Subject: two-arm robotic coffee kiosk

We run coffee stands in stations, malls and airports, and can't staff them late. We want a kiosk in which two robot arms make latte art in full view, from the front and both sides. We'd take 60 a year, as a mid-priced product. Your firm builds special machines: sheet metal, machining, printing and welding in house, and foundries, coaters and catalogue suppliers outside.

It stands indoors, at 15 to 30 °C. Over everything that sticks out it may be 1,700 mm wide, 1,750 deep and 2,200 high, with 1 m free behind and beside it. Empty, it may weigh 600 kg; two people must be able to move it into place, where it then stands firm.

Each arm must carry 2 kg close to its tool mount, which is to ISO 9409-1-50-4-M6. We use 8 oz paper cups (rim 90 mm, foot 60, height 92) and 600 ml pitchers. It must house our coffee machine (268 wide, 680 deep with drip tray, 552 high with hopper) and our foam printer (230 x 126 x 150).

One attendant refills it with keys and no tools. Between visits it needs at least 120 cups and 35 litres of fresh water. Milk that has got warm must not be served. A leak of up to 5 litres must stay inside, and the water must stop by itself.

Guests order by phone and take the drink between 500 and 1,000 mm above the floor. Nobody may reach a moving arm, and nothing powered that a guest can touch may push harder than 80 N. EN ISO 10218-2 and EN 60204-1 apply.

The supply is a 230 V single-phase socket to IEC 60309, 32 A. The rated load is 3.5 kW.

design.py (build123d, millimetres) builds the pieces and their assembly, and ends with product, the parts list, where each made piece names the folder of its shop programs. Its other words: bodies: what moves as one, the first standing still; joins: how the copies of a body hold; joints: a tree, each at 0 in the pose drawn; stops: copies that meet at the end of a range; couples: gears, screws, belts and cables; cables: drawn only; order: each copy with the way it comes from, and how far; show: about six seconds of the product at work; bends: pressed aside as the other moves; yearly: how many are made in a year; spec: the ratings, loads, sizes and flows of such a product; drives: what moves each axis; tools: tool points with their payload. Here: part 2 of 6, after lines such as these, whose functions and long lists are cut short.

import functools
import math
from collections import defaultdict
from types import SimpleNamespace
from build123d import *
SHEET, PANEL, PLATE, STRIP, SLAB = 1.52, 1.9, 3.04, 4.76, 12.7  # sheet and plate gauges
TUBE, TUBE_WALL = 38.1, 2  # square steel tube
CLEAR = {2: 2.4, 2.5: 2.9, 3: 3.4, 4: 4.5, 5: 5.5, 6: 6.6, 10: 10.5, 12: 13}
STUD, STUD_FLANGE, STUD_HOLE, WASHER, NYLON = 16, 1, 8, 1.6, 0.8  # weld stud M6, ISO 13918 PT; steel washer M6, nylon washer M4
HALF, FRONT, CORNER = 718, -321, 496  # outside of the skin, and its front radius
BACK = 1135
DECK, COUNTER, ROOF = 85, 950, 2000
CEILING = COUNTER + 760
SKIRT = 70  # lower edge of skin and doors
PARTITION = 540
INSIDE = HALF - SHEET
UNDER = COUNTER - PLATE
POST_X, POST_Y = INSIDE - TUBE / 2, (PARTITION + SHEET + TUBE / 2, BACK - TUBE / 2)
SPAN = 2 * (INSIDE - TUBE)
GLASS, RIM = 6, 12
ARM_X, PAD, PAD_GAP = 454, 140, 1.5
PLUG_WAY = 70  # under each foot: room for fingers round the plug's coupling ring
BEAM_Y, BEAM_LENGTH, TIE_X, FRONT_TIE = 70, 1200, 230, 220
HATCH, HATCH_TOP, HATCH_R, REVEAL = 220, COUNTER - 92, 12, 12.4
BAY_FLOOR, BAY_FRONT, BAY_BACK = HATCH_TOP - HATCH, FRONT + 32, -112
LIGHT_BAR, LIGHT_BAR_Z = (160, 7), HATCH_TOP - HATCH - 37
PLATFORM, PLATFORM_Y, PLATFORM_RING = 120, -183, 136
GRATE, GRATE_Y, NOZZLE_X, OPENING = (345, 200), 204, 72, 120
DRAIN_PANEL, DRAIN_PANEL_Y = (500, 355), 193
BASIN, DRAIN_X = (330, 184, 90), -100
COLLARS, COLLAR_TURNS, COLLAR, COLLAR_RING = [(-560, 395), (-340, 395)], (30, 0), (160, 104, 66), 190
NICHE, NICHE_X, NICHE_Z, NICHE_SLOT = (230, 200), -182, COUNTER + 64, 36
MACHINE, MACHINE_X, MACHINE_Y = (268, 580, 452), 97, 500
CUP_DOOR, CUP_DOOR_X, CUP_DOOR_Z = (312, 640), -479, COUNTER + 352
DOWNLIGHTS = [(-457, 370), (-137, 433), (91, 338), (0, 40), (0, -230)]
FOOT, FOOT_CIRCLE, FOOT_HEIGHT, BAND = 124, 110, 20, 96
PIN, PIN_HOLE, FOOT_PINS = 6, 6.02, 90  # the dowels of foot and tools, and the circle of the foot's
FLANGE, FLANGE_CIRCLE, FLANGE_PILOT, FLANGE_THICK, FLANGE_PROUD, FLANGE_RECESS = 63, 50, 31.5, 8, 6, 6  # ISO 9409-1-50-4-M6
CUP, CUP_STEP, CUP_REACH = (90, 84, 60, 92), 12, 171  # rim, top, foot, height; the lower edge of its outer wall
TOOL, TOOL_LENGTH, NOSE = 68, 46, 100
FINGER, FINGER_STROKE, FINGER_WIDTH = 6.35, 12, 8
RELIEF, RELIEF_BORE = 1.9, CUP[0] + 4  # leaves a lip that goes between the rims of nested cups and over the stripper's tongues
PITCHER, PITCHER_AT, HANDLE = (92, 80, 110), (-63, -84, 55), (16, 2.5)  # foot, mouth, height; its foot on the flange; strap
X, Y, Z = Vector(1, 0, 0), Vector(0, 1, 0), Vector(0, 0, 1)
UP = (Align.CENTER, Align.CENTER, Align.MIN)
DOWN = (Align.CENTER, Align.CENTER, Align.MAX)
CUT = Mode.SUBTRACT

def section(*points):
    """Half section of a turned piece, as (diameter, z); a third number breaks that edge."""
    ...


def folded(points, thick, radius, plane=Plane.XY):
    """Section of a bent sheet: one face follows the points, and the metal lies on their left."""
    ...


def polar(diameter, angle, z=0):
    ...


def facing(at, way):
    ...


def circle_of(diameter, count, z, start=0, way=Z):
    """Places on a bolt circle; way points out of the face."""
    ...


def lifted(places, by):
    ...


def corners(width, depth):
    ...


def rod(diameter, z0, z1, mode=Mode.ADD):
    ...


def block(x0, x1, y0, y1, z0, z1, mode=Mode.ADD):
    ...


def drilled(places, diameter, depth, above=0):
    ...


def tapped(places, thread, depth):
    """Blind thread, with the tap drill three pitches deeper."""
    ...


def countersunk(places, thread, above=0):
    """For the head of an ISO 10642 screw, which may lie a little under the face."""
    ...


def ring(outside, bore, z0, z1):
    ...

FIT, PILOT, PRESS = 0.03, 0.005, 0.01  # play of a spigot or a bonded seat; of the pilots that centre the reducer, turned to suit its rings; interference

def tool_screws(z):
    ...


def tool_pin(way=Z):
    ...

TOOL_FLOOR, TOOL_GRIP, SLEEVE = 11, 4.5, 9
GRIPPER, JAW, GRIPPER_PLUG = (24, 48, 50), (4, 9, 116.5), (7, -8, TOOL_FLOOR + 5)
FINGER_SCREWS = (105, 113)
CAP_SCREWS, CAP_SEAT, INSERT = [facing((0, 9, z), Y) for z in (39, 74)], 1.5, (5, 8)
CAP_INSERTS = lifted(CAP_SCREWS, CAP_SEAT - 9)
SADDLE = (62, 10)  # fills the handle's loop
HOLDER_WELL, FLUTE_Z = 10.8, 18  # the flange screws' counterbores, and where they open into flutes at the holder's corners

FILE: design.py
def finger_blank():
    """Lies flat: x from the flange, y across. It hugs the cup under the rim, and its tip flares."""
    inside, root, tip, flare = CUP[1] / 2, NOSE + 1, 58, 8
    with BuildPart() as finger:
        with BuildSketch():
            with Locations((CUP_REACH, 0)):
                Circle(inside + FINGER_WIDTH)
            with Locations((root, 0.2)):
                Rectangle(30, JAW[1] - 0.4, align=Align.MIN)
            with Locations((CUP_REACH, 0)):
                Polygon((-80, 0.2), (-80, -60), (60, -60), (60, 60 * math.tan(math.radians(tip))), (0, 0.2), align=None, mode=CUT)
            with Locations(Pos(CUP_REACH, 0) * Pos(polar(2 * inside + FINGER_WIDTH - 1, tip)) * Rot(0, 0, flare) * Pos(8, 0)):
                SlotCenterToCenter(16, FINGER_WIDTH)
            with Locations((CUP_REACH, 0)):
                Circle(inside, mode=CUT)
        extrude(amount=FINGER)
        drilled([facing((x, JAW[1] / 2, FINGER), Z) for x in FINGER_SCREWS], 3, FINGER)
    return finger.part


FINGER_FACES = [facing((CUP_REACH, 0, FINGER), Z), facing((CUP_REACH, 0, 0), -Z)]


def make_cup_finger():
    with BuildPart() as finger:
        add(finger_blank())
        drilled(FINGER_FACES, RELIEF_BORE, RELIEF)
    return finger.part


def make_cup():
    rim, top, foot, height = CUP
    waist = foot + (top - foot) * CUP_STEP / height
    with BuildPart() as cup:
        revolve(section((0, 5), (foot - 1, 5), (foot - 1.4, 0), (foot, 0), (waist - 1, CUP_STEP), (waist, CUP_STEP), (top, height - 3.5), (rim, height - 3.5, 1), (rim, height, 1),
                        (top - 0.6, height), (waist - 1.2, CUP_STEP + 0.6), (waist - 2.2, CUP_STEP + 0.6), (foot, 5.6), (0, 5.6)), Axis.Z)
    return cup.part


def make_pitcher():
    """Spout toward -y, handle toward +y."""
    foot, mouth, height = PITCHER
    reach = -PITCHER_AT[1]
    with BuildPart() as jug:
        extrude(folded([(42, 24), (reach + HANDLE[1], 30), (reach + HANDLE[1], 96), (38, 102)], HANDLE[1], 3, Plane.YZ), HANDLE[0] / 2, both=True)
        for wall, mode in ((0, Mode.ADD), (0.8, CUT)):
            revolve(section((0, wall), (foot - 2 * wall, wall, 3), (mouth - 2 * wall, height), (0, height)), Axis.Z, mode=mode)
            for z, y, radius in ((42, -foot / 2 + 6.5, 3), (height, -mouth / 2 + 4, 15)):
                with BuildSketch(Plane.XY.offset(z + wall * (z < height))), Locations((0, y)):
                    Ellipse(radius - wall, radius * 1.1 - wall)
            loft(mode=mode)
    return jug.part


def holder_blank():
    with BuildPart() as blank:
        rod(TOOL - 2, 0, 10)
        with BuildSketch(Plane.XY.offset(10)):
            Circle(TOOL / 2 - 1)
        with BuildSketch(Plane.XY.offset(32)):
            RectangleRounded(50, 46, 9)
        loft()
        with BuildSketch(Plane.XY.offset(32)):
            RectangleRounded(50, 46, 9)
        with BuildSketch(Plane.XY.offset(88)):
            RectangleRounded(46, 42, 8)
        loft()
    return blank.part


def make_pitcher_holder():
    """The handle lies in a groove and over a saddle. Steel sleeves take the flange screws' load, and brass inserts the cap's, which comes off for washing."""
    with BuildPart() as holder:
        add(holder_blank())
        rod(FLANGE_PILOT - 0.3, -3, 0)
        block(-40, 40, CAP_SEAT, 40, 32, 90, CUT)
        block(-40, 40, 0, 2, PITCHER_AT[2] - HANDLE[0] / 2 - 0.2, PITCHER_AT[2] + HANDLE[0] / 2 + 0.2, CUT)
        with BuildSketch(Plane.XY.offset(PITCHER_AT[2])):
            RectangleRounded(*SADDLE, 3.5, align=(Align.CENTER, Align.MAX))
        extrude(amount=HANDLE[0] / 2, both=True)
        drilled(tool_screws(TOOL_GRIP), SLEEVE + 0.1, TOOL_GRIP)
        drilled(tool_screws(TOOL_GRIP), HOLDER_WELL, 0, 90)
        with BuildSketch(Plane.XY.offset(FLUTE_Z)), PolarLocations(FLANGE_CIRCLE / 2, 4, 45):
            Rectangle(HOLDER_WELL, HOLDER_WELL, align=(Align.MIN, Align.CENTER))
        extrude(amount=90, mode=CUT)
        drilled(tool_pin(-Z), PIN + 0.1, PIN)
        drilled(CAP_INSERTS, INSERT[0], INSERT[1] + 3)
    return holder.part


def make_holder_cap():
    with BuildPart() as cap:
        add(holder_blank())
        with Locations((0, HANDLE[1], 32.4)):
            Box(80, 40, 60, align=(Align.CENTER, Align.MIN, Align.MIN), mode=Mode.INTERSECT)
        drilled(CAP_SCREWS, 4.6, 10)
        drilled(CAP_SCREWS, 8.6, 0, 20)
    return cap.part


# ---------------------------------------------------------------- frame and plates, drawn from the cabinet's own origin in x and y
BEAM_TOP, CASTOR_TOP = UNDER - SLAB, DECK - PLATE - SLAB
POST_LENGTH, LEG_LENGTH = ROOF - PANEL - DECK, BEAM_TOP - TUBE - DECK
SKIN_END = POST_Y[0] + TUBE / 2
POST_GAP = 1.2  # round each post in counter and ceiling; the partition covers it
SIDE_LENGTH, TIE_LENGTH = BACK - SKIN_END - TUBE, POST_Y[0] - BEAM_Y - TUBE
SKIN_SCREWS, BACK_SCREWS = (180, 520, 860), (200, 700, 1300, 1900)
CONTROL_BOX, CONTROL_X = (180, 128, 47), 330
BOARD_X, BOARD_Y, BOARD_SIZE, DIN_ROWS, DIN_LENGTH = 330, 840, (480, 40, 622), (130, 340, 540), 440  # electrical plate: width, lower and upper edge
UPRIGHT_X, UPRIGHTS, BOARD_SCREWS = BOARD_X - PANEL - SHEET - TUBE / 2, (-170, 170), (52, 610)
SIGNAL_HOLE, POWER_HOLE, HOSE_HOLE, DOOR_SWITCH_Y, EARTH_AT = (375, 615), (375, 1065), (MACHINE_X, 1000), 750, (462, 1065)
OVERHEAD_HOLE, MAINS_HOLE, CHUTE_AT, CHUTE = (430, 615), (455, 1075), (MACHINE_X, 790), 80
COLLAR_LEADS, BUSH = (68, 88), 7  # behind the collar's middle: the sensor's and the light ring's
COLLAR_SCREWS = circle_of(136, 2, 0, 0, -Z)
COLLAR_PLACES = [Pos(x, y) * Rot(0, 0, turn) for (x, y), turn in zip(COLLARS, COLLAR_TURNS)]
DOOR_FRONT, DOOR_BACK, LOCK_Y, LOCK_Z, HINGE_Y, HINGE_Z = SKIN_END + 2.5, 1120, 622, {"low lock": 225, "lock": 1010, "high lock": 1625}, 1121, (300, 1450)
LOCK_DEPTH, LOCK_FLATS, LOCK_PLAY = 20, 16, 0.6  # cam lock 19 x 20
STIFFENER, STIFFENER_LENGTH, STIFFENERS, STIFFENER_Z, DOOR_RAIL, STRAP_Z = 19.05, 680, (680, 1050), (180, 990), (590, 1070), 1300
DOOR_POST_X, DOOR_POST_LENGTH, REAR_HINGE_X, DOOR_GAP = -170, UNDER - DECK - 2 * TUBE, 686, DOOR_FRONT - SKIN_END  # the rear door faces the cans and the bean hopper
REAR_JAMB, REAR_SILL, REAR_LINTEL = DOOR_POST_X + TUBE / 2, DECK + TUBE / 2, COUNTER + DOOR_POST_LENGTH + TUBE / 2
REAR_WIDER = REAR_HINGE_X - REAR_JAMB - (HINGE_Y - SKIN_END)  # than a side door
DOOR_POSTS, DOOR_POST_SCREWS = (DECK + TUBE, COUNTER), (150, 640)  # their feet, and the rear panel's screws over these
REAR_STRAP_Z = 1120
FANS, STOP_AT, ISOLATOR_AT, NETWORK_AT, FAN = [(-350, 1560), (120, 1860)], (-240, 1400), (-270, 1220), (-440, 1220), 120
SIDE_STOP_Y, RESET_Y, SIDE_STOP_Z = 400, 490, 850  # a stop button under each side pane, beside its service door, and the reset key on the right
FRONT_STOP_X = -185  # a third one beside the hatch, on the flat of the front
SIDE_STOPS = [Plane((side * HALF, SIDE_STOP_Y, SIDE_STOP_Z), x_dir=Y * side, z_dir=X * side).location for side in (-1, 1)]
SIDE_STOPS.append(Plane((FRONT_STOP_X, FRONT, SIDE_STOP_Z), x_dir=X, z_dir=-Y).location)
RESET_AT = Pos(0, RESET_Y - SIDE_STOP_Y, 0) * SIDE_STOPS[1]
BUSHING, BUSHING_LENGTH, BUSHING_KEY, CONTACTS, STOP_PLATE, STOP_STROKE = 22, 16, (3.2, 12.95), (20, 38, 31), 0.5, 5  # panel switches for a notched hole of 22.3, IEC 60947-5-1
TRAY, TRAY_AT, CANISTER = (800, 460, 40), (260, 850), (230, 290, 390)
FRIDGE, FRIDGE_AT, FRIDGE_DOOR, PLINTH = (420, 440, 510), (-450, 840), 51, 50
FRIDGE_ALARM = (700, 520)  # y and z of the alarm contact's terminals on its back
BIN, RACK, RUNNER_FOOT = (325, 176, 150), (330, 184, 207), 40  # container GN 1/3, EN 631
GLAZING_Z, PANE_HINGE_Y, PANE_HINGES = (COUNTER + CEILING) / 2, POST_Y[0] - 20, (-330, 330)  # the side panes' hinges
LEAF, LEAF_HOLES, LEAF_SEAT, KNUCKLE = (30, 50, 5.5), (-15, 15), 2.5, 6
FRONT_POST_SCREWS = (*SKIN_SCREWS, *(GLAZING_Z + hinge + hole for hinge in PANE_HINGES for hole in LEAF_HOLES))
HINGE_LEAD = facing((TUBE / 2, 0, GLAZING_Z + PANE_HINGES[1] - DECK), X)


def tube(length, size=TUBE, wall=TUBE_WALL, holes=()):
    with BuildPart() as bar:
        with BuildSketch():
            RectangleRounded(size, size, 1.5 * wall)
            RectangleRounded(size - 2 * wall, size - 2 * wall, 0.5 * wall, mode=CUT)
        extrude(amount=length)
        if holes:
            drilled([facing((size / 2, 0, z - DECK), X) for z in holes], 3.3, wall)
    return bar.part


def make_front_post():
    with BuildPart() as post:
        add(tube(POST_LENGTH, holes=FRONT_POST_SCREWS))
        drilled([HINGE_LEAD], BUSH, TUBE)
    return post.part


def make_rear_post():
    return tube(POST_LENGTH, holes=BACK_SCREWS)


def make_cross_rail():
    return tube(SPAN)


def make_side_rail():
    return tube(SIDE_LENGTH)


def make_arm_beam():
    return tube(BEAM_LENGTH)


def make_beam_leg():
    return tube(LEG_LENGTH)


def make_beam_tie():
    return tube(TIE_LENGTH)


def make_front_tie():
    return tube(FRONT_TIE)


def make_upright():
    return tube(ROOF - PANEL - TUBE - COUNTER, holes=[DECK + z for z in BOARD_SCREWS])


def make_door_post():
    return tube(DOOR_POST_LENGTH, holes=[DECK + z for z in DOOR_POST_SCREWS])


def make_door_stiffener():
    return tube(STIFFENER_LENGTH, STIFFENER, 1.5)


def make_door_rail():
    return tube(DOOR_RAIL[1] - DOOR_RAIL[0], STIFFENER, 1.5)


def make_rear_door_rail():
    return tube(DOOR_RAIL[1] - DOOR_RAIL[0] + round(REAR_WIDER), STIFFENER, 1.5)


def plan(back, notches=()):
    """The cabinet's plan inside its skin, notched for the posts."""
    with BuildSketch() as shape:
        with Locations((0, FRONT + SHEET)):
            Rectangle(2 * INSIDE, back - FRONT - SHEET, align=(Align.CENTER, Align.MIN))
        fillet(shape.vertices().group_by(Axis.Y)[0], CORNER - SHEET)
        for y in notches:
            with Locations((-POST_X, y), (POST_X, y)):
                Rectangle(TUBE + 2 * POST_GAP, TUBE + 2 * POST_GAP, mode=CUT)
    return shape.sketch


def on_top(points, z):
    return [Pos(x, y, z) for x, y in points]


CONTROL_SCREWS = [(side * CONTROL_X + x, 0) for side in (-1, 1) for x in (-98, 98)]
DOOR_SWITCHES = [*(Pos(side * (INSIDE - 62), DOOR_SWITCH_Y) * Rot(0, 0, 90 - 90 * side) for side in (-1, 1)), Pos(REAR_JAMB + 70, BACK - 62) * Rot(0, 0, 90)]
SWITCH_SCREWS = [tuple((place * Pos(0, y)).position)[:2] for place in DOOR_SWITCHES for y in (-10, 10)]


def make_floor():
    with BuildPart() as floor:
        extrude(plan(BACK), PLATE)
        drilled(on_top(CONTROL_SCREWS, PLATE), 3, PLATE)
    return floor.part


def make_counter():
    with BuildPart() as counter:
        extrude(plan(BACK, POST_Y), PLATE)
        with BuildSketch():
            with Locations((0, DRAIN_PANEL_Y)):
                RectangleRounded(DRAIN_PANEL[0] + 2, DRAIN_PANEL[1] + 2, 41)
            with Locations((-ARM_X, 0), (ARM_X, 0)):
                Circle(PAD / 2 + PAD_GAP)
            with Locations((0, PLATFORM_Y)):
                Circle(PLATFORM_RING / 2 + 0.1)
            with Locations(*COLLAR_PLACES):
                Circle(47)
                with Locations(*[p.position for p in COLLAR_SCREWS]):
                    Circle(2.3)
                with Locations(*[(0, y) for y in COLLAR_LEADS]):
                    Circle(BUSH / 2)
            with Locations(SIGNAL_HOLE, POWER_HOLE, HOSE_HOLE):
                Circle(25)
            with Locations(CHUTE_AT):
                Circle(CHUTE / 2 + 5)
        extrude(amount=PLATE, mode=CUT)
        drilled(on_top(SWITCH_SCREWS, PLATE), 3, PLATE)
    return counter.part


def make_ceiling():
    with BuildPart() as ceiling:
        extrude(plan(SKIN_END, POST_Y[:1]), PANEL)
        drilled(on_top(DOWNLIGHTS, PANEL), 56, PANEL)
    return ceiling.part


def make_roof():
    with BuildPart() as roof:
        extrude(plan(BACK), PANEL)
    return roof.part


def wrap(back, thick, out=0):
    """Plan of a sheet that wraps the bowed front."""
    return folded([(-HALF - out, back), (-HALF - out, FRONT - out), (HALF + out, FRONT - out), (HALF + out, back)], thick, CORNER + out - thick)


def make_lower_skin():
    with BuildPart() as sheet:
        extrude(Pos(0, 0, SKIRT) * wrap(SKIN_END, SHEET), COUNTER - SKIRT, dir=Z)
        with BuildSketch(Plane.XZ.offset(-FRONT)):
            with Locations((0, HATCH_TOP - HATCH / 2)):
                RectangleRounded(HATCH, HATCH, HATCH_R)
            with Locations((0, LIGHT_BAR_Z)):
                SlotOverall(*LIGHT_BAR)
        extrude(amount=-SHEET, mode=CUT)
        drilled([facing((side * HALF, POST_Y[0], z), X * side) for side in (-1, 1) for z in SKIN_SCREWS], 5, SHEET)
        with Locations(*SIDE_STOPS, RESET_AT):
            rod(BUSHING + 0.3, -SHEET, 0, CUT)
            block(-BUSHING_KEY[0] / 2, BUSHING_KEY[0] / 2, 0, BUSHING_KEY[1], -SHEET, 0, CUT)
    return sheet.part


def make_canopy_band():
    with BuildPart() as band:
        extrude(wrap(BACK, SHEET), ROOF - CEILING, dir=Z)
    return band.part


def make_rim():
    with BuildPart() as rim:
        extrude(wrap(SKIN_END, PLATE, PLATE), RIM, dir=Z)
    return rim.part


GLASS_SEAM, BEAD, SEAM_STRIP = FRONT + CORNER + 25, 3, (40, 12)
KERB, KERB_GAP, JAMB, WINDOW_R = 12, 1.2, 40, 90
JAMB_HEIGHT, STRIKE = CEILING - COUNTER - 2 * KERB - 2, 15  # STRIKE: so far the seam strip laps the side pane
SIDE_PANE = (GLASS_SEAM + 1 - PANE_HINGE_Y, PARTITION - 0.5 - PANE_HINGE_Y, CEILING - COUNTER - RIM - 3)  # its edges from the hinge line, and its height
PANE_LOCK = SIDE_PANE[0] + 2 * STRIKE


def leaf_holes(z, side, hinges=(0,)):
    """The screws of the hinges' fixed leaves (side 1) or moving leaves (side -1)."""
    return [Pos(side * (POST_Y[0] - PANE_HINGE_Y), hinge + hole, z) for hinge in hinges for hole in LEAF_HOLES]


def lock_hole():
    """With the two flats that keep a cam lock from turning."""
    with BuildSketch() as hole:
        Circle(9.6)
        Rectangle(20, LOCK_FLATS + 0.2, mode=Mode.INTERSECT)
    return hole.sketch


def make_glazing_stop():
    """Stands behind the glazing on counter and ceiling, and takes a push from outside."""
    with BuildPart() as stop:
        extrude(wrap(PARTITION - 2, PLATE, -GLASS - KERB_GAP), KERB, dir=Z)
    return stop.part


def make_front_pane():
    with BuildPart() as pane:
        extrude(wrap(GLASS_SEAM, GLASS), CEILING - COUNTER - 2 * BEAD, dir=Z)
    return pane.part


def make_glazing_bead():
    """Soft, so that the pane can grow with the warmth; it keeps clear of the lower skin, which can then come off."""
    with BuildPart() as bead:
        extrude(wrap(GLASS_SEAM, GLASS - 2, -2), BEAD, dir=Z)
    return bead.part


def make_side_pane():
    """A door to the cell for the daily cleaning, drawn from its hinge line."""
    front, rear, height = SIDE_PANE
    with BuildPart() as pane:
        block(front, rear, -height / 2, height / 2, 0, GLASS)
        drilled(leaf_holes(GLASS, -1, PANE_HINGES), 6, GLASS)
        extrude(Pos(PANE_LOCK, 0) * lock_hole(), GLASS, mode=CUT)
    return pane.part


def make_seam_strip():
    """Cemented behind the front pane's edge; the side pane shuts on it, and its lock catches behind it."""
    width, thick = SEAM_STRIP
    with BuildPart() as strip:
        block(STRIKE - width, STRIKE, -JAMB_HEIGHT / 2, JAMB_HEIGHT / 2, 0, thick)
    return strip.part


def make_pane_batten():
    """The side window's jamb with its round corners; it backs the pane and takes the hinges' screws."""
    rear, horn = SIDE_PANE[1] - 0.5, 8
    with BuildPart() as batten:
        with BuildSketch():
            with Locations((rear, 0)):
                Rectangle(JAMB + WINDOW_R + 20, JAMB_HEIGHT, align=(Align.MAX, Align.CENTER))
            with Locations((rear - JAMB, 0)):
                RectangleRounded(4 * WINDOW_R, JAMB_HEIGHT - 2 * horn, WINDOW_R, align=(Align.MAX, Align.CENTER), mode=CUT)
        extrude(amount=STRIP)
        drilled(leaf_holes(STRIP, -1, PANE_HINGES), 4, STRIP)
    return batten.part


def hinge_leaf(side, base, knuckles):
    """z = 0 is the pane's outer face."""
    width, height, top = LEAF
    block(side * (KNUCKLE + 0.2), side * width, -height / 2, height / 2, base, top)
    for y0, y1 in knuckles:
        block(0, side * (KNUCKLE + 1), y0, y1, 0.5, top)
        with Locations(facing((0, 0, KNUCKLE), Y)):
            rod(2 * KNUCKLE - 0.4, y0, y1)
    drilled(leaf_holes(LEAF_SEAT, side), CLEAR[4], LEAF_SEAT - base)
    drilled(leaf_holes(LEAF_SEAT, side), 8.6, 0, top)


def make_pane_hinge():
    with BuildPart() as half:
        hinge_leaf(1, -SHEET, [(-LEAF[1] / 2, -10), (10, LEAF[1] / 2)])
        with Locations(facing((0, 0, KNUCKLE), Y)):
            rod(5, -10, 10)
    return half.part


def make_safety_hinge():
    with BuildPart() as half:
        add(make_pane_hinge())
        with Locations((POST_Y[0] - PANE_HINGE_Y, 0, -SHEET)):
            rod(BUSH - 0.4, -4, 0)  # cable outlet
    return half.part


def make_pane_hinge_leaf():
    with BuildPart() as half:
        hinge_leaf(-1, 0, [(-9.9, 9.9)])
        drilled([facing((0, 0, KNUCKLE), Y)], 5.1, 10, 10)
    return half.part


def make_partition():
    """Drawn flat as the customer sees it, from the counter up."""
    with BuildPart() as wall:
        with BuildSketch():
            Rectangle(2 * (HALF - GLASS) - 1, CEILING - COUNTER, align=(Align.CENTER, Align.MIN))
            with Locations((MACHINE_X, 0)):
                Rectangle(MACHINE[0] + 3, 2 * MACHINE[2] + 3, mode=CUT)
            with Locations((NICHE_X, NICHE_Z - COUNTER + NICHE[1] / 2)):
                Rectangle(*NICHE, mode=CUT)
            with Locations((CUP_DOOR_X, CUP_DOOR_Z - COUNTER)):
                RectangleRounded(CUP_DOOR[0] + 2, CUP_DOOR[1] + 2, 3, mode=CUT)
        extrude(amount=SHEET)
    return wall.part


MAGNETS, KNOB_AT = corners(CUP_DOOR[0] - 72, CUP_DOOR[1] + 20), (0, CUP_DOOR[1] / 2 - 5)


def make_cup_door():
    with BuildPart() as door:
        with BuildSketch():
            RectangleRounded(*CUP_DOOR, 2)
        extrude(amount=SHEET)
    return door.part


def make_knob():
    with BuildPart() as knob:
        with Locations((0, 0, 10)):
            Sphere(12.5)
        rod(25, -3, 0, CUT)
        rod(6, 0, 10, CUT)
    return knob.part


def make_cup_door_frame():
    """Welded behind the door, it laps the partition; the door stands on the opening's sill and lifts out to the rear."""
    with BuildPart() as frame:
        with BuildSketch():
            RectangleRounded(CUP_DOOR[0] + 28, CUP_DOOR[1] + 38, 5)
            RectangleRounded(CUP_DOOR[0] - 44, CUP_DOOR[1] - 44, 10, mode=CUT)
            with Locations(*MAGNETS):
                Circle(5.1, mode=CUT)
        extrude(amount=PLATE)
    return frame.part


def make_arm_plate():
    with BuildPart() as plate:
        with BuildSketch():
            RectangleRounded(170, 2 * BEAM_Y + 20, 8)
            Circle(PLUG_WAY / 2, mode=CUT)
        extrude(amount=SLAB)
        drilled(circle_of(FOOT_CIRCLE, 4, SLAB, 45), 6, SLAB)
        drilled(circle_of(FOOT_PINS, 2, SLAB), PIN, SLAB)
    return plate.part


def make_arm_pad():
    with BuildPart() as pad:
        rod(PAD, 0, PLATE)
        rod(PLUG_WAY, 0, PLATE, CUT)
        drilled(circle_of(FOOT_CIRCLE, 4, PLATE, 45) + circle_of(FOOT_PINS, 2, PLATE), 7, PLATE)
    return pad.part


def make_pad_seal():
    return ring(PAD + 2 * PAD_GAP, PAD, 0, PLATE)


def make_castor_pad():
    with BuildPart() as pad:
        with BuildSketch():
            RectangleRounded(60, 60, 6)
        extrude(amount=SLAB)
        rod(12, 0, SLAB, CUT)
    return pad.part


def make_stud_pad():
    """Takes the weld studs, which would mark the counter's face."""
    with BuildPart() as pad:
        with BuildSketch():
            RectangleRounded(80, 70, 5)
        extrude(amount=PLATE)
    return pad.part


def make_castor():
    """Levelling castor: a wheel to roll on and a foot that is wound down."""
    top = CASTOR_TOP
    with BuildPart() as castor:
        revolve(section((0, 0), (48, 0, 1), (48, 10, 2), (16, 10), (16, 26), (56, 26, 2), (56, 36), (44, 36), (44, 58), (60, 62), (60, top, 2), (12, top), (12, top + 12, 1), (0, top + 12)), Axis.Z)
        block(-17, 17, 20, 62, 30, 60)
        with Locations(Pos(0, 52, 27) * Rot(0, 90, 0)):
            Cylinder(25, 26)
    return castor.part


def door_leaf(width, bottom, top):
    """Drawn flat: x from the lock's edge to the hinges, y up from its lower edge."""
    with BuildPart() as door:
        with BuildSketch():
            RectangleRounded(width, top - bottom, 3, align=Align.MIN)
        extrude(amount=SHEET / 2, both=True)
        for z in LOCK_Z.values():
            extrude(Pos(LOCK_Y - DOOR_FRONT, z - bottom) * lock_hole(), SHEET, both=True, mode=CUT)
    return door.part


def make_service_door():
    """Turned over, it serves the other side."""
    return door_leaf(DOOR_BACK - DOOR_FRONT, SKIRT, CEILING - 3)


def make_rear_door():
    return door_leaf(DOOR_BACK - DOOR_FRONT + REAR_WIDER, REAR_SILL + DOOR_GAP, REAR_LINTEL - DOOR_GAP)


def make_right_hinge_pin():
    with BuildPart() as half:
        rod(12, -40, 0)
        rod(6, 0, 22)
        block(-6 - SHEET, -2, 1.5, 5.5, -40, 0)
    return half.part


def make_right_hinge_socket():
    with BuildPart() as half:
        rod(12, 0, 40)
        block(-6, -2, -5.5, -1.5, 0, 40)
        rod(6.2, 0, 40, CUT)
    return half.part


def make_left_hinge_pin():
    return mirror(make_right_hinge_pin(), Plane.YZ)


def make_left_hinge_socket():
    return mirror(make_right_hinge_socket(), Plane.YZ)


def make_lock_body():
    with BuildPart() as body:
        revolve(section((13.1, 2.5), (23, 2.5, 1), (23, 0), (19, 0), (19, -LOCK_DEPTH), (13.1, -LOCK_DEPTH)), Axis.Z)
        for side in (-1, 1):
            block(-10, 10, side * LOCK_FLATS / 2, side * 10, -LOCK_DEPTH, 0, CUT)
    return body.part


def make_lock_nut():
    with BuildPart() as nut:
        with BuildSketch():
            RegularPolygon(11, 6, major_radius=False)
            Circle(9.5, mode=CUT)
        extrude(amount=-3)
    return nut.part


def make_lock_cam():
    with BuildPart() as cam:
        rod(13, -LOCK_DEPTH - 0.2, 2.5)
        block(-1.15, 1.15, -3.9, 3.9, -14, 2.5, CUT)
        with BuildSketch(Plane.XY.offset(-LOCK_DEPTH - 0.2)):
            Circle(8)
            Rectangle(35, 16, align=(Align.MIN, Align.CENTER))
        extrude(amount=-2)
        fillet(cam.edges().filter_by(Axis.Z).group_by(Axis.X)[-1], 3)
        with BuildSketch(Plane.XY.offset(-LOCK_DEPTH - 2.2)):
            RegularPolygon(4, 6, major_radius=False)
        extrude(amount=-3.5)
    return cam.part


def make_lock_keeper():
    with BuildPart() as keeper:
        Box(20, 30, PLATE, align=(Align.MIN, Align.CENTER, Align.MIN))
        fillet(keeper.edges().filter_by(Axis.Z).group_by(Axis.X)[-1], 3)
    return keeper.part


REAR_SCREWS = [(side * POST_X, z) for side in (-1, 1) for z in BACK_SCREWS] + [(DOOR_POST_X, foot + z) for foot in DOOR_POSTS for z in DOOR_POST_SCREWS]
FAN_SCREWS, STATION_SCREWS, NETWORK_SCREWS = [(-52.5, -52.5), (52.5, 52.5)], [(-20, -27), (20, 27)], [(0, -17), (0, 17)]


def make_rear_panel():
    """Drawn flat as the customer would see it."""
    with BuildPart() as panel:
        with BuildSketch():
            with Locations((0, SKIRT)):
                Rectangle(2 * INSIDE, ROOF - SKIRT, align=(Align.CENTER, Align.MIN))
            with Locations((REAR_JAMB, REAR_SILL)):  # the door's opening, notched for its hinges
                Rectangle(REAR_HINGE_X + 2 - REAR_JAMB, REAR_LINTEL - REAR_SILL, align=Align.MIN, mode=CUT)
            with Locations(*[(REAR_HINGE_X, z) for z in HINGE_Z]):
                Rectangle(20, 96, mode=CUT)
            with Locations(*REAR_SCREWS):
                Circle(2.5, mode=CUT)
            with Locations(*FANS):
                for y in range(-48, 49, 12):
                    with Locations((0, y)):
                        SlotOverall(round(2 * math.sqrt(57 ** 2 - y ** 2)), 7, mode=CUT)
                with Locations(*FAN_SCREWS):
                    Circle(3, mode=CUT)
            with Locations((-450, 300), (-450, 780)), GridLocations(130, 14, 2, 10):  # air for the refrigerator, in below and out above
                SlotOverall(110, 7, mode=CUT)
            for at, holes in ((STOP_AT, STATION_SCREWS), (ISOLATOR_AT, STATION_SCREWS), (NETWORK_AT, NETWORK_SCREWS)):
                with Locations(at):
                    Circle(10, mode=CUT)
                    with Locations(*holes):
                        Circle(1.65, mode=CUT)
        extrude(amount=SHEET)
    return panel.part


# ---------------------------------------------------------------- rinsing station
GRATE_SLOT, GRATE_PITCH, GRATE_ROWS, GRATE_EDGE = 5, 11, 17, 10
NOZZLE, NOZZLE_TOP = 22.2, COUNTER + 86  # 7/8 inch stock
SPIGOT, CUFF = (25.4, 2, 35), 31
BASIN_TOP = UNDER - SHEET
BASIN_FLOOR = BASIN_TOP - BASIN[2]


def make_drain_panel():
    with BuildPart() as panel:
        with BuildSketch():
            RectangleRounded(*DRAIN_PANEL, 40)
            with Locations((0, GRATE_Y - DRAIN_PANEL_Y)):
                RectangleRounded(GRATE[0] + 1, GRATE[1] + 1, 1.5, mode=CUT)
        extrude(amount=PLATE)
    return panel.part


def make_panel_seal():
    with BuildPart() as seal:
        with BuildSketch():
            RectangleRounded(DRAIN_PANEL[0] + 2, DRAIN_PANEL[1] + 2, 41)
            RectangleRounded(*DRAIN_PANEL, 40, mode=CUT)
        extrude(amount=PLATE)
    return seal.part


def make_grate():
    """Slots run between the edge, an S-shaped rib and the ring round the opening."""
    with BuildPart() as grate:
        with BuildSketch():
            RectangleRounded(*GRATE, 1.5)
            with Locations((NOZZLE_X, 0)):
                Circle(OPENING / 2, mode=CUT)
            for row in range(GRATE_ROWS):
                y = (row - GRATE_ROWS // 2) * GRATE_PITCH
                rib = round(-32 - 27 * math.sin(math.pi * y / GRATE[1]))
                chord = round(math.sqrt(max((OPENING / 2 + 13) ** 2 - y ** 2, 0)))
                stops = [GRATE_EDGE - GRATE[0] / 2, rib - 5, rib + 5, *([NOZZLE_X - chord, NOZZLE_X + chord] if chord else []), GRATE[0] / 2 - GRATE_EDGE]
                for x0, x1 in zip(stops[::2], stops[1::2]):
                    if x1 - x0 > 2 * GRATE_SLOT:
                        with Locations(((x0 + x1) / 2, y)):
                            SlotOverall(x1 - x0, GRATE_SLOT, mode=CUT)
        extrude(amount=PLATE)
    return grate.part


def make_basin_rim():
    with BuildPart() as rim:
        with BuildSketch():
            RectangleRounded(BASIN[0] + 50, BASIN[1] + 42, 8)
            RectangleRounded(BASIN[0] - 4, BASIN[1] - 8, 3, mode=CUT)
        extrude(amount=SHEET)
    return rim.part


def trough(length, width, height, thick=SHEET):
    """A U along x, standing on z = 0."""
    with BuildPart() as part:
        extrude(folded([(-width / 2, height), (-width / 2, 0), (width / 2, 0), (width / 2, height)], thick, 2, Plane.YZ), length / 2, both=True)
    return part.part


def trough_end(width, height):
    with BuildPart() as end:
        Box(width, height, SHEET, align=(Align.CENTER, Align.MIN, Align.MIN))
        fillet(end.edges().filter_by(Axis.Z).group_by(Axis.Y)[0], 2 + SHEET)
    return end.part


def make_basin():
    with BuildPart() as basin:
        add(trough(*BASIN))
        drilled([Pos(NOZZLE_X, 0, SHEET)], CLEAR[10], SHEET)
        drilled([Pos(DRAIN_X, 0, SHEET)], 20, SHEET)
    return basin.part


def make_basin_end():
    return trough_end(*BASIN[1:])


def make_drain_spigot():
    return ring(SPIGOT[0], SPIGOT[0] - 2 * SPIGOT[1], -SPIGOT[2], 0)


NOZZLE_CAP, JET, JET_CIRCLE = 20, 1.5, 7


def make_nozzle_stem():
    """Welded into its foot on the basin's floor; the water fitting screws in from below."""
    top = NOZZLE_TOP - BASIN_FLOOR - SHEET - NOZZLE_CAP
    with BuildPart() as stem:
        revolve(section((8.5, 0), (NOZZLE, 0, 0.5), (NOZZLE, top), (14, top), (14, top + 8, 0.5), (8.5, top + 8)), Axis.Z)
        rod(10, 0, 13, CUT)
    return stem.part


def make_nozzle_foot():
    """Spreads a knock on the nozzle over the basin's floor."""
    return ring(80, NOZZLE + 0.3, 0, STRIP)


def make_sealing_ring():
    with BuildPart() as seal:
        add(ring(14, 10.2, 0, 1))
        chamfer(seal.edges().filter_by(GeomType.CIRCLE), 0.1)
    return seal.part


def make_hose_clip():
    with BuildPart() as clip:
        add(ring(CUFF + 1.2, CUFF - 0.2, 0, 9))
        with Locations(Pos(CUFF / 2 + 4, 0, 4.5) * Rot(90, 0, 0)):
            Cylinder(4, 20)
    return clip.part


def make_nozzle_cap():
    """Four jets wash the upturned pitcher."""
    with BuildPart() as cap:
        revolve(section((14.1, 0, 0.4), (NOZZLE, 0), (NOZZLE, NOZZLE_CAP - 8), (NOZZLE - 3, NOZZLE_CAP - 3.5), (NOZZLE - 9, NOZZLE_CAP), (0, NOZZLE_CAP), (0, NOZZLE_CAP - 5),
                        (14.1, NOZZLE_CAP - 5)), Axis.Z)
        drilled(circle_of(JET_CIRCLE, 4, NOZZLE_CAP), JET, 5)
    return cap.part


def make_water_fitting():
    with BuildPart() as fitting:
        with BuildSketch():
            RegularPolygon(8.5, 6, major_radius=False)
        extrude(amount=-8)
        rod(14, -22, -8)
        rod(10, 0, 13)
        rod(6, -22, 13, CUT)
    return fitting.part


# ---------------------------------------------------------------- lifts
# z = 0 is the flange that sits on two studs; the lift hangs below it, and its carriage reaches along +y.
LIFT_WIDTH, LIFT_FLANGE, LEAD_Y, LIFT_REACH, LIFT_BEND, BUFFER = 70, 70, 48, 135, 5, 8
RAIL, RAIL_BLOCK, BLOCK_HOLES = (12, 8), (27, 45.4, 13), (20, 20)  # miniature rail 12 with the long block, which bears 36 N m
CARRIAGE, CARRIAGE_ARM, CARRIAGE_LEG, CARRIAGE_ROOT = (30, 60), 15, 12.7, 8.5  # width and height; depth of its arm and of its leg, and the radius between them
STEPPER, STEPPER_HOLES, STEPPER_PILOT, NUT_CIRCLE = (42, 48), 31, 22, 16  # NEMA 17
SCREW_WAY, NUT_SEAT = 9, (11, 2)  # the nut floats in its seat until its screws are tightened
MOTOR_BLOCK, MOTOR_SEAT, BLOCK_BOLT = 50.8, STEPPER_PILOT + 0.05, 13  # its width, its bore, and the depth of its threads
TIP_BUSH, JOURNAL = (5, 7, 5, 11), 4.9  # bore, outside, length and flange of the bush that steadies the screw's far end
CARRIAGE_TOP = -STRIP - BUFFER
CARRIAGE_UNDER, CARRIAGE_END = CARRIAGE_TOP - CARRIAGE_ARM, LIFT_REACH + 14
BLOCK_Z = CARRIAGE_TOP - 37
LOAD_SCREWS, LIFT_STUDS = (-7.5, 7.5), [(-25, 28), (25, 56)]
HOME, HOME_X, HOME_SPOT, FLAG = 12, 24, 13, 16  # the proximity switch: its section, its place, from its screw to its coil; the carriage's flag passes 1 over it


def lift_size(name, travel, lead, screws, pitch, ends):
    """ends: where it has a switch; 0 is the flange's end of the travel, 1 the motor's."""
    length = STRIP + travel + 2 * BUFFER + CARRIAGE[1] + SLAB
    return SimpleNamespace(name=name, travel=travel, lead=lead, length=length,
                           sensors=[Plane((HOME_X, 0, BLOCK_Z - HOME_SPOT - end * travel), x_dir=X, z_dir=Y).location for end in ends],
                           rail_screws=[facing((0, 0, -19 - k * pitch), Y) for k in range(screws)],
                           motor_screws=[Pos(0, 0, -length) * place for place in MOTOR_SCREWS],
                           bolts=[Pos(0, -STRIP, -length) * place for place in BLOCK_BOLTS])


MOTOR_SCREWS = [Pos(x, LEAD_Y + y, SLAB) for x, y in corners(STEPPER_HOLES, STEPPER_HOLES)]
BLOCK_BOLTS = [facing((x, 0, SLAB / 2), -Y) for x in (-16, 16)]
SHORT, MIDDLE, LONG = lift_size("short", 190, 2, 4, 75, [0]), lift_size("middle", 295, 8, 4, 100, [0, 1]), lift_size("long", 500, 2, 5, 125, [1])
BLOCK_SCREWS = [facing((x, RAIL_BLOCK[2], BLOCK_Z + z), Y) for x, z in corners(*BLOCK_HOLES)]
LOAD_HOLES = [facing((0, LIFT_REACH + y, CARRIAGE_UNDER), -Z) for y in LOAD_SCREWS]
SHELF_HOLES = [facing((x, LIFT_REACH, CARRIAGE_UNDER), -Z) for x in LOAD_SCREWS]
NUT_AT, TIP_AT = (facing((0, LEAD_Y, z), -Z) for z in (CARRIAGE_UNDER, -STRIP))
NUT_SCREWS = [facing((0, LEAD_Y + y * NUT_CIRCLE / 2, CARRIAGE_UNDER), -Z) for y in (-1, 1)]


def lift_frame(lift):
    """Rail and motor block lie on one flat face, so no bend stands between the rail and the motor. The bush's hole is reamed from that face after bending."""
    with BuildPart() as frame:
        extrude(folded([(LIFT_FLANGE, 0), (-STRIP, 0), (-STRIP, -lift.length - 4)], STRIP, LIFT_BEND, Plane.YZ), LIFT_WIDTH / 2, both=True)
        drilled([TIP_AT], TIP_BUSH[1], STRIP)
        drilled(lift.bolts, CLEAR[5], STRIP)
        drilled(on_top(LIFT_STUDS, 0), STUD_HOLE, STRIP)
        drilled(lift.rail_screws + lift.sensors, 3, STRIP)
    return frame.part


def make_motor_block():
    """Drawn from the motor's face. Its foot and its bore are cut in one set-up."""
    with BuildPart() as mount:
        block(-MOTOR_BLOCK / 2, MOTOR_BLOCK / 2, 0, LIFT_FLANGE, 0, SLAB)
        with Locations((0, LEAD_Y, 0)):
            rod(MOTOR_SEAT, 0, SLAB, CUT)
        chamfer(mount.edges().filter_by(GeomType.CIRCLE).sort_by(Axis.Z)[0], 0.4)
        drilled(MOTOR_SCREWS, CLEAR[3], SLAB)
        tapped(BLOCK_BOLTS, 5, BLOCK_BOLT)
    return mount.part


def make_carriage():
    """At the motor's stall, 250 N at the load's place, its arm bears 28 MPa beside the nut."""
    front, back, bottom = RAIL_BLOCK[2], RAIL_BLOCK[2] + CARRIAGE_LEG, CARRIAGE_TOP - CARRIAGE[1]
    with BuildPart() as carriage:
        with BuildSketch(Plane.YZ) as outline:
            Polygon((front, CARRIAGE_TOP), (front, bottom), (back, bottom), (back, CARRIAGE_UNDER), (CARRIAGE_END, CARRIAGE_UNDER), (CARRIAGE_END, CARRIAGE_TOP), align=None)
            fillet(outline.vertices().sort_by_distance((back, CARRIAGE_UNDER))[0], CARRIAGE_ROOT)
        extrude(amount=CARRIAGE[0] / 2, both=True)
        block(0, HOME_X + HOME / 2, front, front + STRIP, BLOCK_Z - FLAG / 2, BLOCK_Z + FLAG / 2)
        drilled(BLOCK_SCREWS, CLEAR[3], 0, CARRIAGE_LEG)
        drilled([NUT_AT], SCREW_WAY, CARRIAGE_ARM)
        drilled([NUT_AT], *NUT_SEAT)
        tapped(NUT_SCREWS, 3, 8)
        drilled(LOAD_HOLES, CLEAR[4], CARRIAGE_ARM)
        tapped(SHELF_HOLES, 4, 8)
    return carriage.part


def make_tip_bush():
    bore, outside, length, flange = TIP_BUSH
    with BuildPart() as bush:
        revolve(section((bore, 1, 0.3), (flange, 1), (flange, 0), (outside + 4 * PRESS, 0), (outside + 4 * PRESS, 1 - length, 0.4), (bore, 1 - length)), Axis.Z)
    return bush.part


def lift_rail(lift):
    # Of the rail's holes, one every 25, only those that take a screw are drawn
    with BuildPart() as rail:
        block(-RAIL[0] / 2, RAIL[0] / 2, 0, RAIL[1], SLAB + 3 - lift.length, -11)
        for side in (-1, 1):
            block(side * (RAIL[0] / 2 - 0.8), side * RAIL[0], 4.5, 6.5, -lift.length, 0, CUT)
        drilled(lift.rail_screws, 3.5, 0, RAIL[1])
        drilled([p * Pos(0, 0, 3.5) for p in lift.rail_screws], 6, 0, RAIL[1])
    return rail.part


def make_rail_block():
    z0, z1 = BLOCK_Z - RAIL_BLOCK[1] / 2, BLOCK_Z + RAIL_BLOCK[1] / 2
    with BuildPart() as runner:
        block(-RAIL_BLOCK[0] / 2, RAIL_BLOCK[0] / 2, 3, RAIL_BLOCK[2], z0, z1)
        block(-RAIL[0] / 2 - 0.05, RAIL[0] / 2 + 0.05, 3, RAIL[1] + 0.05, z0, z1, CUT)
        for side in (-1, 1):
            block(side * (RAIL[0] / 2 - 0.75), side * (RAIL[0] / 2 + 1), 4.55, 6.45, z0, z1)
        drilled(BLOCK_SCREWS, 3, 3.8)
    return runner.part

def lift_motor(lift):
    with BuildPart() as motor:
        with Locations((0, LEAD_Y, -lift.length)):
            Box(STEPPER[0], STEPPER[0], STEPPER[1], align=DOWN)
        chamfer(motor.edges().filter_by(Axis.Z), 3.5)
        with Locations((0, LEAD_Y, -lift.length)):
            rod(STEPPER_PILOT, 0, 2)
            rod(8.1, -30, 2, CUT)
        drilled(lifted(lift.motor_screws, -SLAB), 3, 4.5)
    return motor.part


def lift_screw(lift):
    with BuildPart() as screw:
        with Locations((0, LEAD_Y, 0)):
            rod(8, -lift.length - 29.9, -STRIP - 3)
            rod(JOURNAL, -STRIP - 3, -1.2)
        chamfer(screw.edges().sort_by(Axis.Z)[-1], 0.4)
    return screw.part


def make_lift_nut():
    with BuildPart() as nut:
        with Locations((0, LEAD_Y, CARRIAGE_UNDER)):
            rod(10.2, -13.5, 1.5)
            rod(22, -3.5, 0)
            rod(8.1, -13.5, 1.5, CUT)
        drilled(NUT_SCREWS, 3.5, 0, 3.5)
        drilled([p * Pos(0, 0, 3.5) for p in NUT_SCREWS], 5.8, 0, 10)
    return nut.part


def make_buffer():
    with BuildPart() as buffer:
        revolve(section((0, 0), (16, 0), (12.4, -BUFFER, 1.4), (0, -BUFFER)), Axis.Z)
    return buffer.part


def make_weld_stud():
    with BuildPart() as stud:
        rod(STUD_HOLE - 0.5, 0, STUD_FLANGE)
        chamfer(stud.edges().group_by(Axis.Z)[-1], 0.25)
        rod(5.34, 0, 2)
        rod(6, 2, STUD)
        chamfer(stud.edges().group_by(Axis.Z)[-1], 0.6)
    return stud.part


def make_nut():
    with BuildPart() as nut:
        with BuildSketch():
            RegularPolygon(5, 6, major_radius=False)
        extrude(amount=5.2)
        rod(9, 5.2, 7)
        rod(6, 0, 7, CUT)
    return nut.part


def make_home_sensor():
    with BuildPart() as sensor:
        block(-HOME / 2, HOME / 2, -HOME_SPOT - HOME / 2, 8, 0, HOME)
        rod(CLEAR[3], 0, 8, CUT)
        rod(6, 8, HOME, CUT)
    return sensor.part


# ---------------------------------------------------------------- delivery bay
BAY_WIDTH, BAY_DECK = HATCH + 2 + 2 * SHEET, BAY_FLOOR - 10  # the dry plate under the pan carries the lifts
BAY_UNDER = BAY_DECK - PLATE
POST, POST_THREAD, PLATFORM_THICK, POST_SOCKET, LANDING, LANDING_PAD = 25.4, 12, 9, 6, 90, (20, 13)
POST_FOOT = BAY_UNDER + CARRIAGE_TOP
GUIDE_Y, GUIDE_Z, GUIDE_STUDS = FRONT + SHEET + REVEAL, (280, HATCH_TOP + 20), (670, 840)
PANE, PANE_Y, PANE_Z = (244, 271, 6), GUIDE_Y + 2.5, BAY_UNDER - 36
SOFT_EDGE = (5, 12)  # on the pane's top
HATCH_LIFT, PANE_SCREWS, PANE_SCREW_Z = (-56, -139), (-35, 35), PANE_Z + 9
HATCH_FRAME, FRAME_EDGE = 12, 14
GUIDE_STUD_Y, BAY_LEAD = BAY_FRONT + 14, COUNTER - 26
BAY_EYES = {BAY_FLOOR + 97: 6, HATCH_TOP + 7: 9}  # height and window of the sensors that see a cup on the platform, and anything under the counter's opening
CURTAIN, CURTAIN_RISE = (24, HATCH), HATCH_R  # the light curtain's bars lie in the hatch's jambs, and run so far past the closing edge
POST_BED, UPSTAND, SILL, BAY_DRAIN = 34, (38.1, 2, 11.5), 16, (12.7, 1, 30)
PAN_FALL = 2  # degrees, toward the drain at the rear
PAN_AT = Pos(0, PLATFORM_Y, COUNTER - MIDDLE.travel - PLATFORM_THICK - LANDING_PAD[1]) * Rot(-PAN_FALL, 0, 0)
BAY_DRAIN_AT = Pos(50, 58, -SHEET)  # on the pan
LATCH, LATCH_AT, LATCH_LUG = (60, 60, 30), Pos(52, BAY_FRONT + 28, BAY_UNDER), 3
LATCH_STUDS = [facing((x, 0, 0), -Z) for x in (-39, 39)]
BOLT, BOLT_REACH, BOLT_STROKE, BOLT_AT = 8, 15, 10, facing((13, -LATCH[1] / 2, -LATCH[2] / 2), -Y)


def make_bay_wall():
    with BuildPart() as wall:
        extrude(Pos(0, 0, BAY_DECK) * folded([(BAY_WIDTH / 2, BAY_FRONT), (BAY_WIDTH / 2, BAY_BACK), (-BAY_WIDTH / 2, BAY_BACK), (-BAY_WIDTH / 2, BAY_FRONT)], SHEET, 2),
                UNDER - BAY_DECK, dir=Z)
        drilled([facing((BAY_WIDTH / 2, PLATFORM_Y, BAY_LEAD), X)], BUSH, SHEET)
        for z, window in BAY_EYES.items():
            drilled([facing((0, BAY_BACK, z), Y)], window, SHEET)
    return wall.part


def make_bay_floor():
    drain = (PAN_AT * BAY_DRAIN_AT).position
    with BuildPart() as floor:
        block(-BAY_WIDTH / 2, BAY_WIDTH / 2, BAY_FRONT, BAY_BACK + 6, 0, PLATE)
        block(0, LIFT_REACH + 10, PLATFORM_Y - 40, PLATFORM_Y + 40, 0, PLATE)
        drilled([Pos(0, PLATFORM_Y, PLATE)], UPSTAND[0] - 2 * UPSTAND[1], PLATE)
        drilled([Pos(drain.X, drain.Y, PLATE)], 22, PLATE)
    return floor.part


def make_bay_pan():
    """Drawn from its top, at the post. Welded tight to wall and sill, it holds 0.38 l, more than a full cup."""
    front, back = ((y - PLATFORM_Y) / math.cos(math.radians(PAN_FALL)) for y in (BAY_FRONT + PLATE, BAY_BACK - SHEET))
    with BuildPart() as pan:
        block(SHEET - BAY_WIDTH / 2, BAY_WIDTH / 2 - SHEET, front + SHEET * math.tan(math.radians(PAN_FALL)), back, -SHEET, 0)
        fillet(pan.edges().filter_by(Axis.Z).group_by(Axis.Y)[-1], 2)
        rod(UPSTAND[0] - 2 * UPSTAND[1], -SHEET, 0, CUT)
        drilled([BAY_DRAIN_AT], BAY_DRAIN[0] - 2 * BAY_DRAIN[1], 0, SHEET)
    return pan.part


def make_landing_pad():
    with BuildPart() as pad:
        revolve(section((0, 0), (LANDING_PAD[0], 0), (0.84 * LANDING_PAD[0], -LANDING_PAD[1]), (0, -LANDING_PAD[1])), Axis.Z)
    return pad.part


def make_bay_sill():
    """With the walls and the upstand round the post it makes a tray of the bay's pan."""
    with BuildPart() as sill:
        Box(BAY_WIDTH - 2 * SHEET, SILL, PLATE, align=(Align.CENTER, Align.MIN, Align.MIN))
    return sill.part


def make_bay_upstand():
    return ring(UPSTAND[0], UPSTAND[0] - 2 * UPSTAND[1], 0, UPSTAND[2])


def make_bay_spigot():
    return ring(BAY_DRAIN[0], BAY_DRAIN[0] - 2 * BAY_DRAIN[1], -BAY_DRAIN[2], 0)


def make_hatch_lock():
    """Hangs under the bay's floor. A spring shoots its bolt and a solenoid draws it; its contacts close only with the bolt out and the pane's magnet before it."""
    with BuildPart() as case:
        Box(*LATCH, align=DOWN)
        Box(LATCH[0] + 36, 24, LATCH_LUG, align=DOWN)
        drilled(LATCH_STUDS, STUD_HOLE, 0, LATCH_LUG)
        drilled([BOLT_AT], BOLT + 0.1, BOLT_REACH)
        drilled(lifted([BOLT_AT], -BOLT_REACH), BOLT + 4.1, 3 + BOLT_STROKE)
    return case.part


def make_hatch_bolt():
    with BuildPart() as bolt, Locations(BOLT_AT):
        rod(BOLT, -BOLT_REACH, BOLT_REACH)
        rod(BOLT + 4, -BOLT_REACH - 3, -BOLT_REACH)
        chamfer(bolt.edges().sort_by(Axis.Y)[0], 1)
    return bolt.part


def make_light_curtain():
    with BuildPart() as bar:
        Box(*CURTAIN, HATCH_FRAME, align=UP)
    return bar.part


def make_platform():
    """Its wide socket is bedded on the post in resin while shims centre it in the lit ring, which takes up the scatter of the welded bay."""
    with BuildPart() as platform:
        revolve(section((0, 0), (PLATFORM, 0, 0.8), (PLATFORM, -PLATFORM_THICK, 2), (POST_BED, -PLATFORM_THICK, 0.5), (POST_BED, POST_SOCKET - PLATFORM_THICK),
                        (0, POST_SOCKET - PLATFORM_THICK)), Axis.Z)
    return platform.part


def make_platform_post():
    with BuildPart() as post:
        rod(POST, 0, COUNTER - PLATFORM_THICK + POST_SOCKET - POST_FOOT)
        tapped([facing((x, 0, 0), -Z) for x in LOAD_SCREWS], 4, POST_THREAD)
    return post.part


def make_platform_light():
    with BuildPart() as light:
        revolve(section((PLATFORM + 2, 0), (PLATFORM_RING, 0), (PLATFORM_RING, -9), (PLATFORM + 2, -9, 2)), Axis.Z)
    return light.part


def make_hatch_frame():
    """Its upper corners are square behind the skin's round ones, so that the top beam runs right under the closing edge."""
    with BuildPart() as frame:
        with BuildSketch():
            with Locations((0, CURTAIN_RISE / 2)):
                RectangleRounded(HATCH + 2 * (CURTAIN[0] + FRAME_EDGE), HATCH + CURTAIN_RISE + 2 * FRAME_EDGE, 6)
            RectangleRounded(HATCH, HATCH, HATCH_R, mode=CUT)
            with Locations((0, HATCH / 4)):
                Rectangle(HATCH, HATCH / 2, mode=CUT)
            with Locations((0, CURTAIN_RISE + 0.3)), GridLocations(HATCH + CURTAIN[0] + 0.6, 0, 2, 1):
                Rectangle(CURTAIN[0] + 0.6, CURTAIN[1] + 0.6, mode=CUT)
        extrude(amount=HATCH_FRAME)
    return frame.part


def make_soft_edge():
    """A hollow strip that meets a finger first, and gives while the lift stops."""
    width, height = SOFT_EDGE
    with BuildPart() as strip:
        with BuildSketch(Plane.YZ) as profile:
            Rectangle(width, height, align=(Align.CENTER, Align.MIN))
            fillet(profile.vertices().group_by(Axis.Y)[-1], 2.4)
            with Locations((0, height / 2 + 0.5)):
                SlotOverall(height - 3, width - 2, rotation=90, mode=CUT)
        extrude(amount=PANE[0] / 2 - 3, both=True)
    return strip.part


def make_hatch_pane():
    with BuildPart() as pane:
        Box(*PANE, align=(Align.CENTER, Align.MIN, Align.MIN))
        fillet(pane.edges().filter_by(Axis.Z), 3)
        drilled([Pos(HATCH_LIFT[0] + x, PANE_SCREW_Z - PANE_Z, PANE[2]) for x in PANE_SCREWS], CLEAR[4], PANE[2])
        bolt = (LATCH_AT * BOLT_AT).position
        drilled([Pos(bolt.X, bolt.Z - PANE_Z, PANE[2])], BOLT + 3, PANE[2])
    return pane.part


GUIDE_SECTION = [(0, 42), (0, 9), (10.5, 9), (10.5, 2), (0, 2), (0, 0), (13, 0), (13, 11), (2.5, 11), (2.5, 42)]
GUIDE_HOLES = [facing((2.5, GUIDE_STUD_Y - GUIDE_Y, way * (z - sum(GUIDE_Z) / 2)), X) for z in GUIDE_STUDS for way in (-1, 1)]


def make_pane_guide():
    """Drawn about its middle, so that it turns over for the other side."""
    half = (GUIDE_Z[1] - GUIDE_Z[0]) / 2
    with BuildPart() as guide:
        with BuildSketch():
            Polygon(*GUIDE_SECTION, align=None)
        extrude(amount=half, both=True)
        drilled(GUIDE_HOLES, STUD_HOLE, 2.5)
    return guide.part


HOLDER_LOAD_SCREWS = [Pos(0, HATCH_LIFT[1] - LIFT_REACH + y, POST_FOOT + STRIP) for y in LOAD_SCREWS]
HOLDER_PANE_SCREWS = [facing((x, PANE_Y + PANE[2], PANE_SCREW_Z), -Y) for x in PANE_SCREWS]


def make_pane_holder():
    face, top, middle = PANE_Y + PANE[2], POST_FOOT + STRIP, HATCH_LIFT[1] - LIFT_REACH
    with BuildPart() as holder:
        extrude(folded([(middle + 16, top), (face, top), (face, PANE_Z)], STRIP, LIFT_BEND, Plane.YZ), 45, both=True)
        drilled(HOLDER_LOAD_SCREWS + HOLDER_PANE_SCREWS, 4, STRIP)
    return holder.part


def make_light_bar():
    with BuildPart() as bar:
        Box(LIGHT_BAR[0] + 14, 14, 6, align=DOWN)
        with BuildSketch():
            SlotOverall(LIGHT_BAR[0] - 0.4, LIGHT_BAR[1] - 0.4)
        extrude(amount=SHEET)
    return bar.part


# ---------------------------------------------------------------- printer niche, drawn from the middle of its sill on the partition's back
NICHE_WIDTH, NICHE_HEIGHT, NICHE_BACK, SHELF, SHELF_Y, SHELF_LIFT_Y = NICHE[0] + 2 + 2 * SHEET, 230, 142, (130, 9.53), 71, 214
SHELF_Z = 17.5  # its underside, over the niche's floor
SHELF_LIFT_Z = NICHE_Z + SHELF_Z + CARRIAGE_UNDER
SHELF_SEAT, NICHE_LEAD = 78, (NICHE_WIDTH / 2, 9, NICHE_HEIGHT - 5.5)
NICHE_WINDOW = (6, 120, 6, 205)  # in its left wall: front, back, bottom, top
RIM_EYE, PRINTER_STUDS, PRINTER_LUG = (30, NICHE_BACK, NICHE_HEIGHT - 15), [(-80, 152), (80, 152)], 3  # the eye stops a cup's rim under the ink head
PRINTER, SHELF_SCREWS = (230, 126, 150), [Pos(x, SHELF_LIFT_Y - LIFT_REACH - SHELF_Y, SHELF[1] - 1) for x in LOAD_SCREWS]


def make_niche_stand():
    with BuildPart() as stand:
        half, height = NICHE_WIDTH / 2 + 5, NICHE_Z - COUNTER
        extrude(folded([(half, -height), (half, 0), (-half, 0), (-half, -height)], PANEL, 2, Plane.XZ), NICHE_BACK + 1, dir=Y)
    return stand.part


def make_lift_stand():
    """Stands upside down behind the niche, and carries the shelf's lift."""
    return trough(LIFT_FLANGE + 10, LIFT_WIDTH + 12, SHELF_LIFT_Z - COUNTER, PANEL)


def make_niche_wall():
    with BuildPart() as wall:
        extrude(folded([(NICHE_WIDTH / 2, 0), (NICHE_WIDTH / 2, NICHE_BACK), (-NICHE_WIDTH / 2, NICHE_BACK), (-NICHE_WIDTH / 2, 0)], SHEET, 2), NICHE_HEIGHT, dir=Z)
        block(-NICHE_SLOT / 2, NICHE_SLOT / 2, NICHE_BACK - 5, NICHE_BACK, 0, NICHE_HEIGHT - 18, CUT)
        block(-NICHE_WIDTH / 2, SHEET - NICHE_WIDTH / 2, *NICHE_WINDOW, CUT)
        drilled([facing(NICHE_LEAD, X), facing(RIM_EYE, Y)], BUSH, SHEET)
    return wall.part


def make_niche_roof():
    with BuildPart() as roof:
        block(-NICHE_WIDTH / 2 - 3, NICHE_WIDTH / 2 + 3, 0, NICHE_BACK + 1, 0, PANEL)
        with Locations(*PRINTER_STUDS):
            Box(30, 26, PANEL, align=UP)
        drilled([Pos(0, SHELF_Y, PANEL)], 104, PANEL)
    return roof.part


def make_shelf():
    with BuildPart() as shelf:
        with BuildSketch():
            RectangleRounded(SHELF[0], SHELF[0], 8)
        extrude(amount=SHELF[1])
        drilled([Pos(0, 0, SHELF[1])], SHELF_SEAT, 1)
        drilled(SHELF_SCREWS, CLEAR[4], SHELF[1])
        countersunk(SHELF_SCREWS, 4)
    return shelf.part


def make_printer():
    with BuildPart() as printer:
        with Locations((0, SHELF_Y, 0)):
            Box(*PRINTER, align=UP)
        fillet(printer.edges().filter_by(Axis.Z), 12)
        block(-25, 25, SHELF_Y - 20, SHELF_Y + 20, -4, 0)  # ink head
        for x, y in PRINTER_STUDS:
            block(x - 12, x + 12, SHELF_Y, y + 12, 0, PRINTER_LUG)
        drilled(on_top(PRINTER_STUDS, PRINTER_LUG), STUD_HOLE, PRINTER_LUG)
    return printer.part


# ---------------------------------------------------------------- cup magazines
MAGAZINE, MAGAZINE_GAP, MAGAZINE_LENGTH, STACK = 94, 44, 540, 580
SENSOR_POST, SENSOR, SENSOR_EYE = (24, 56, 74, 98), (12, 10, 26), 8
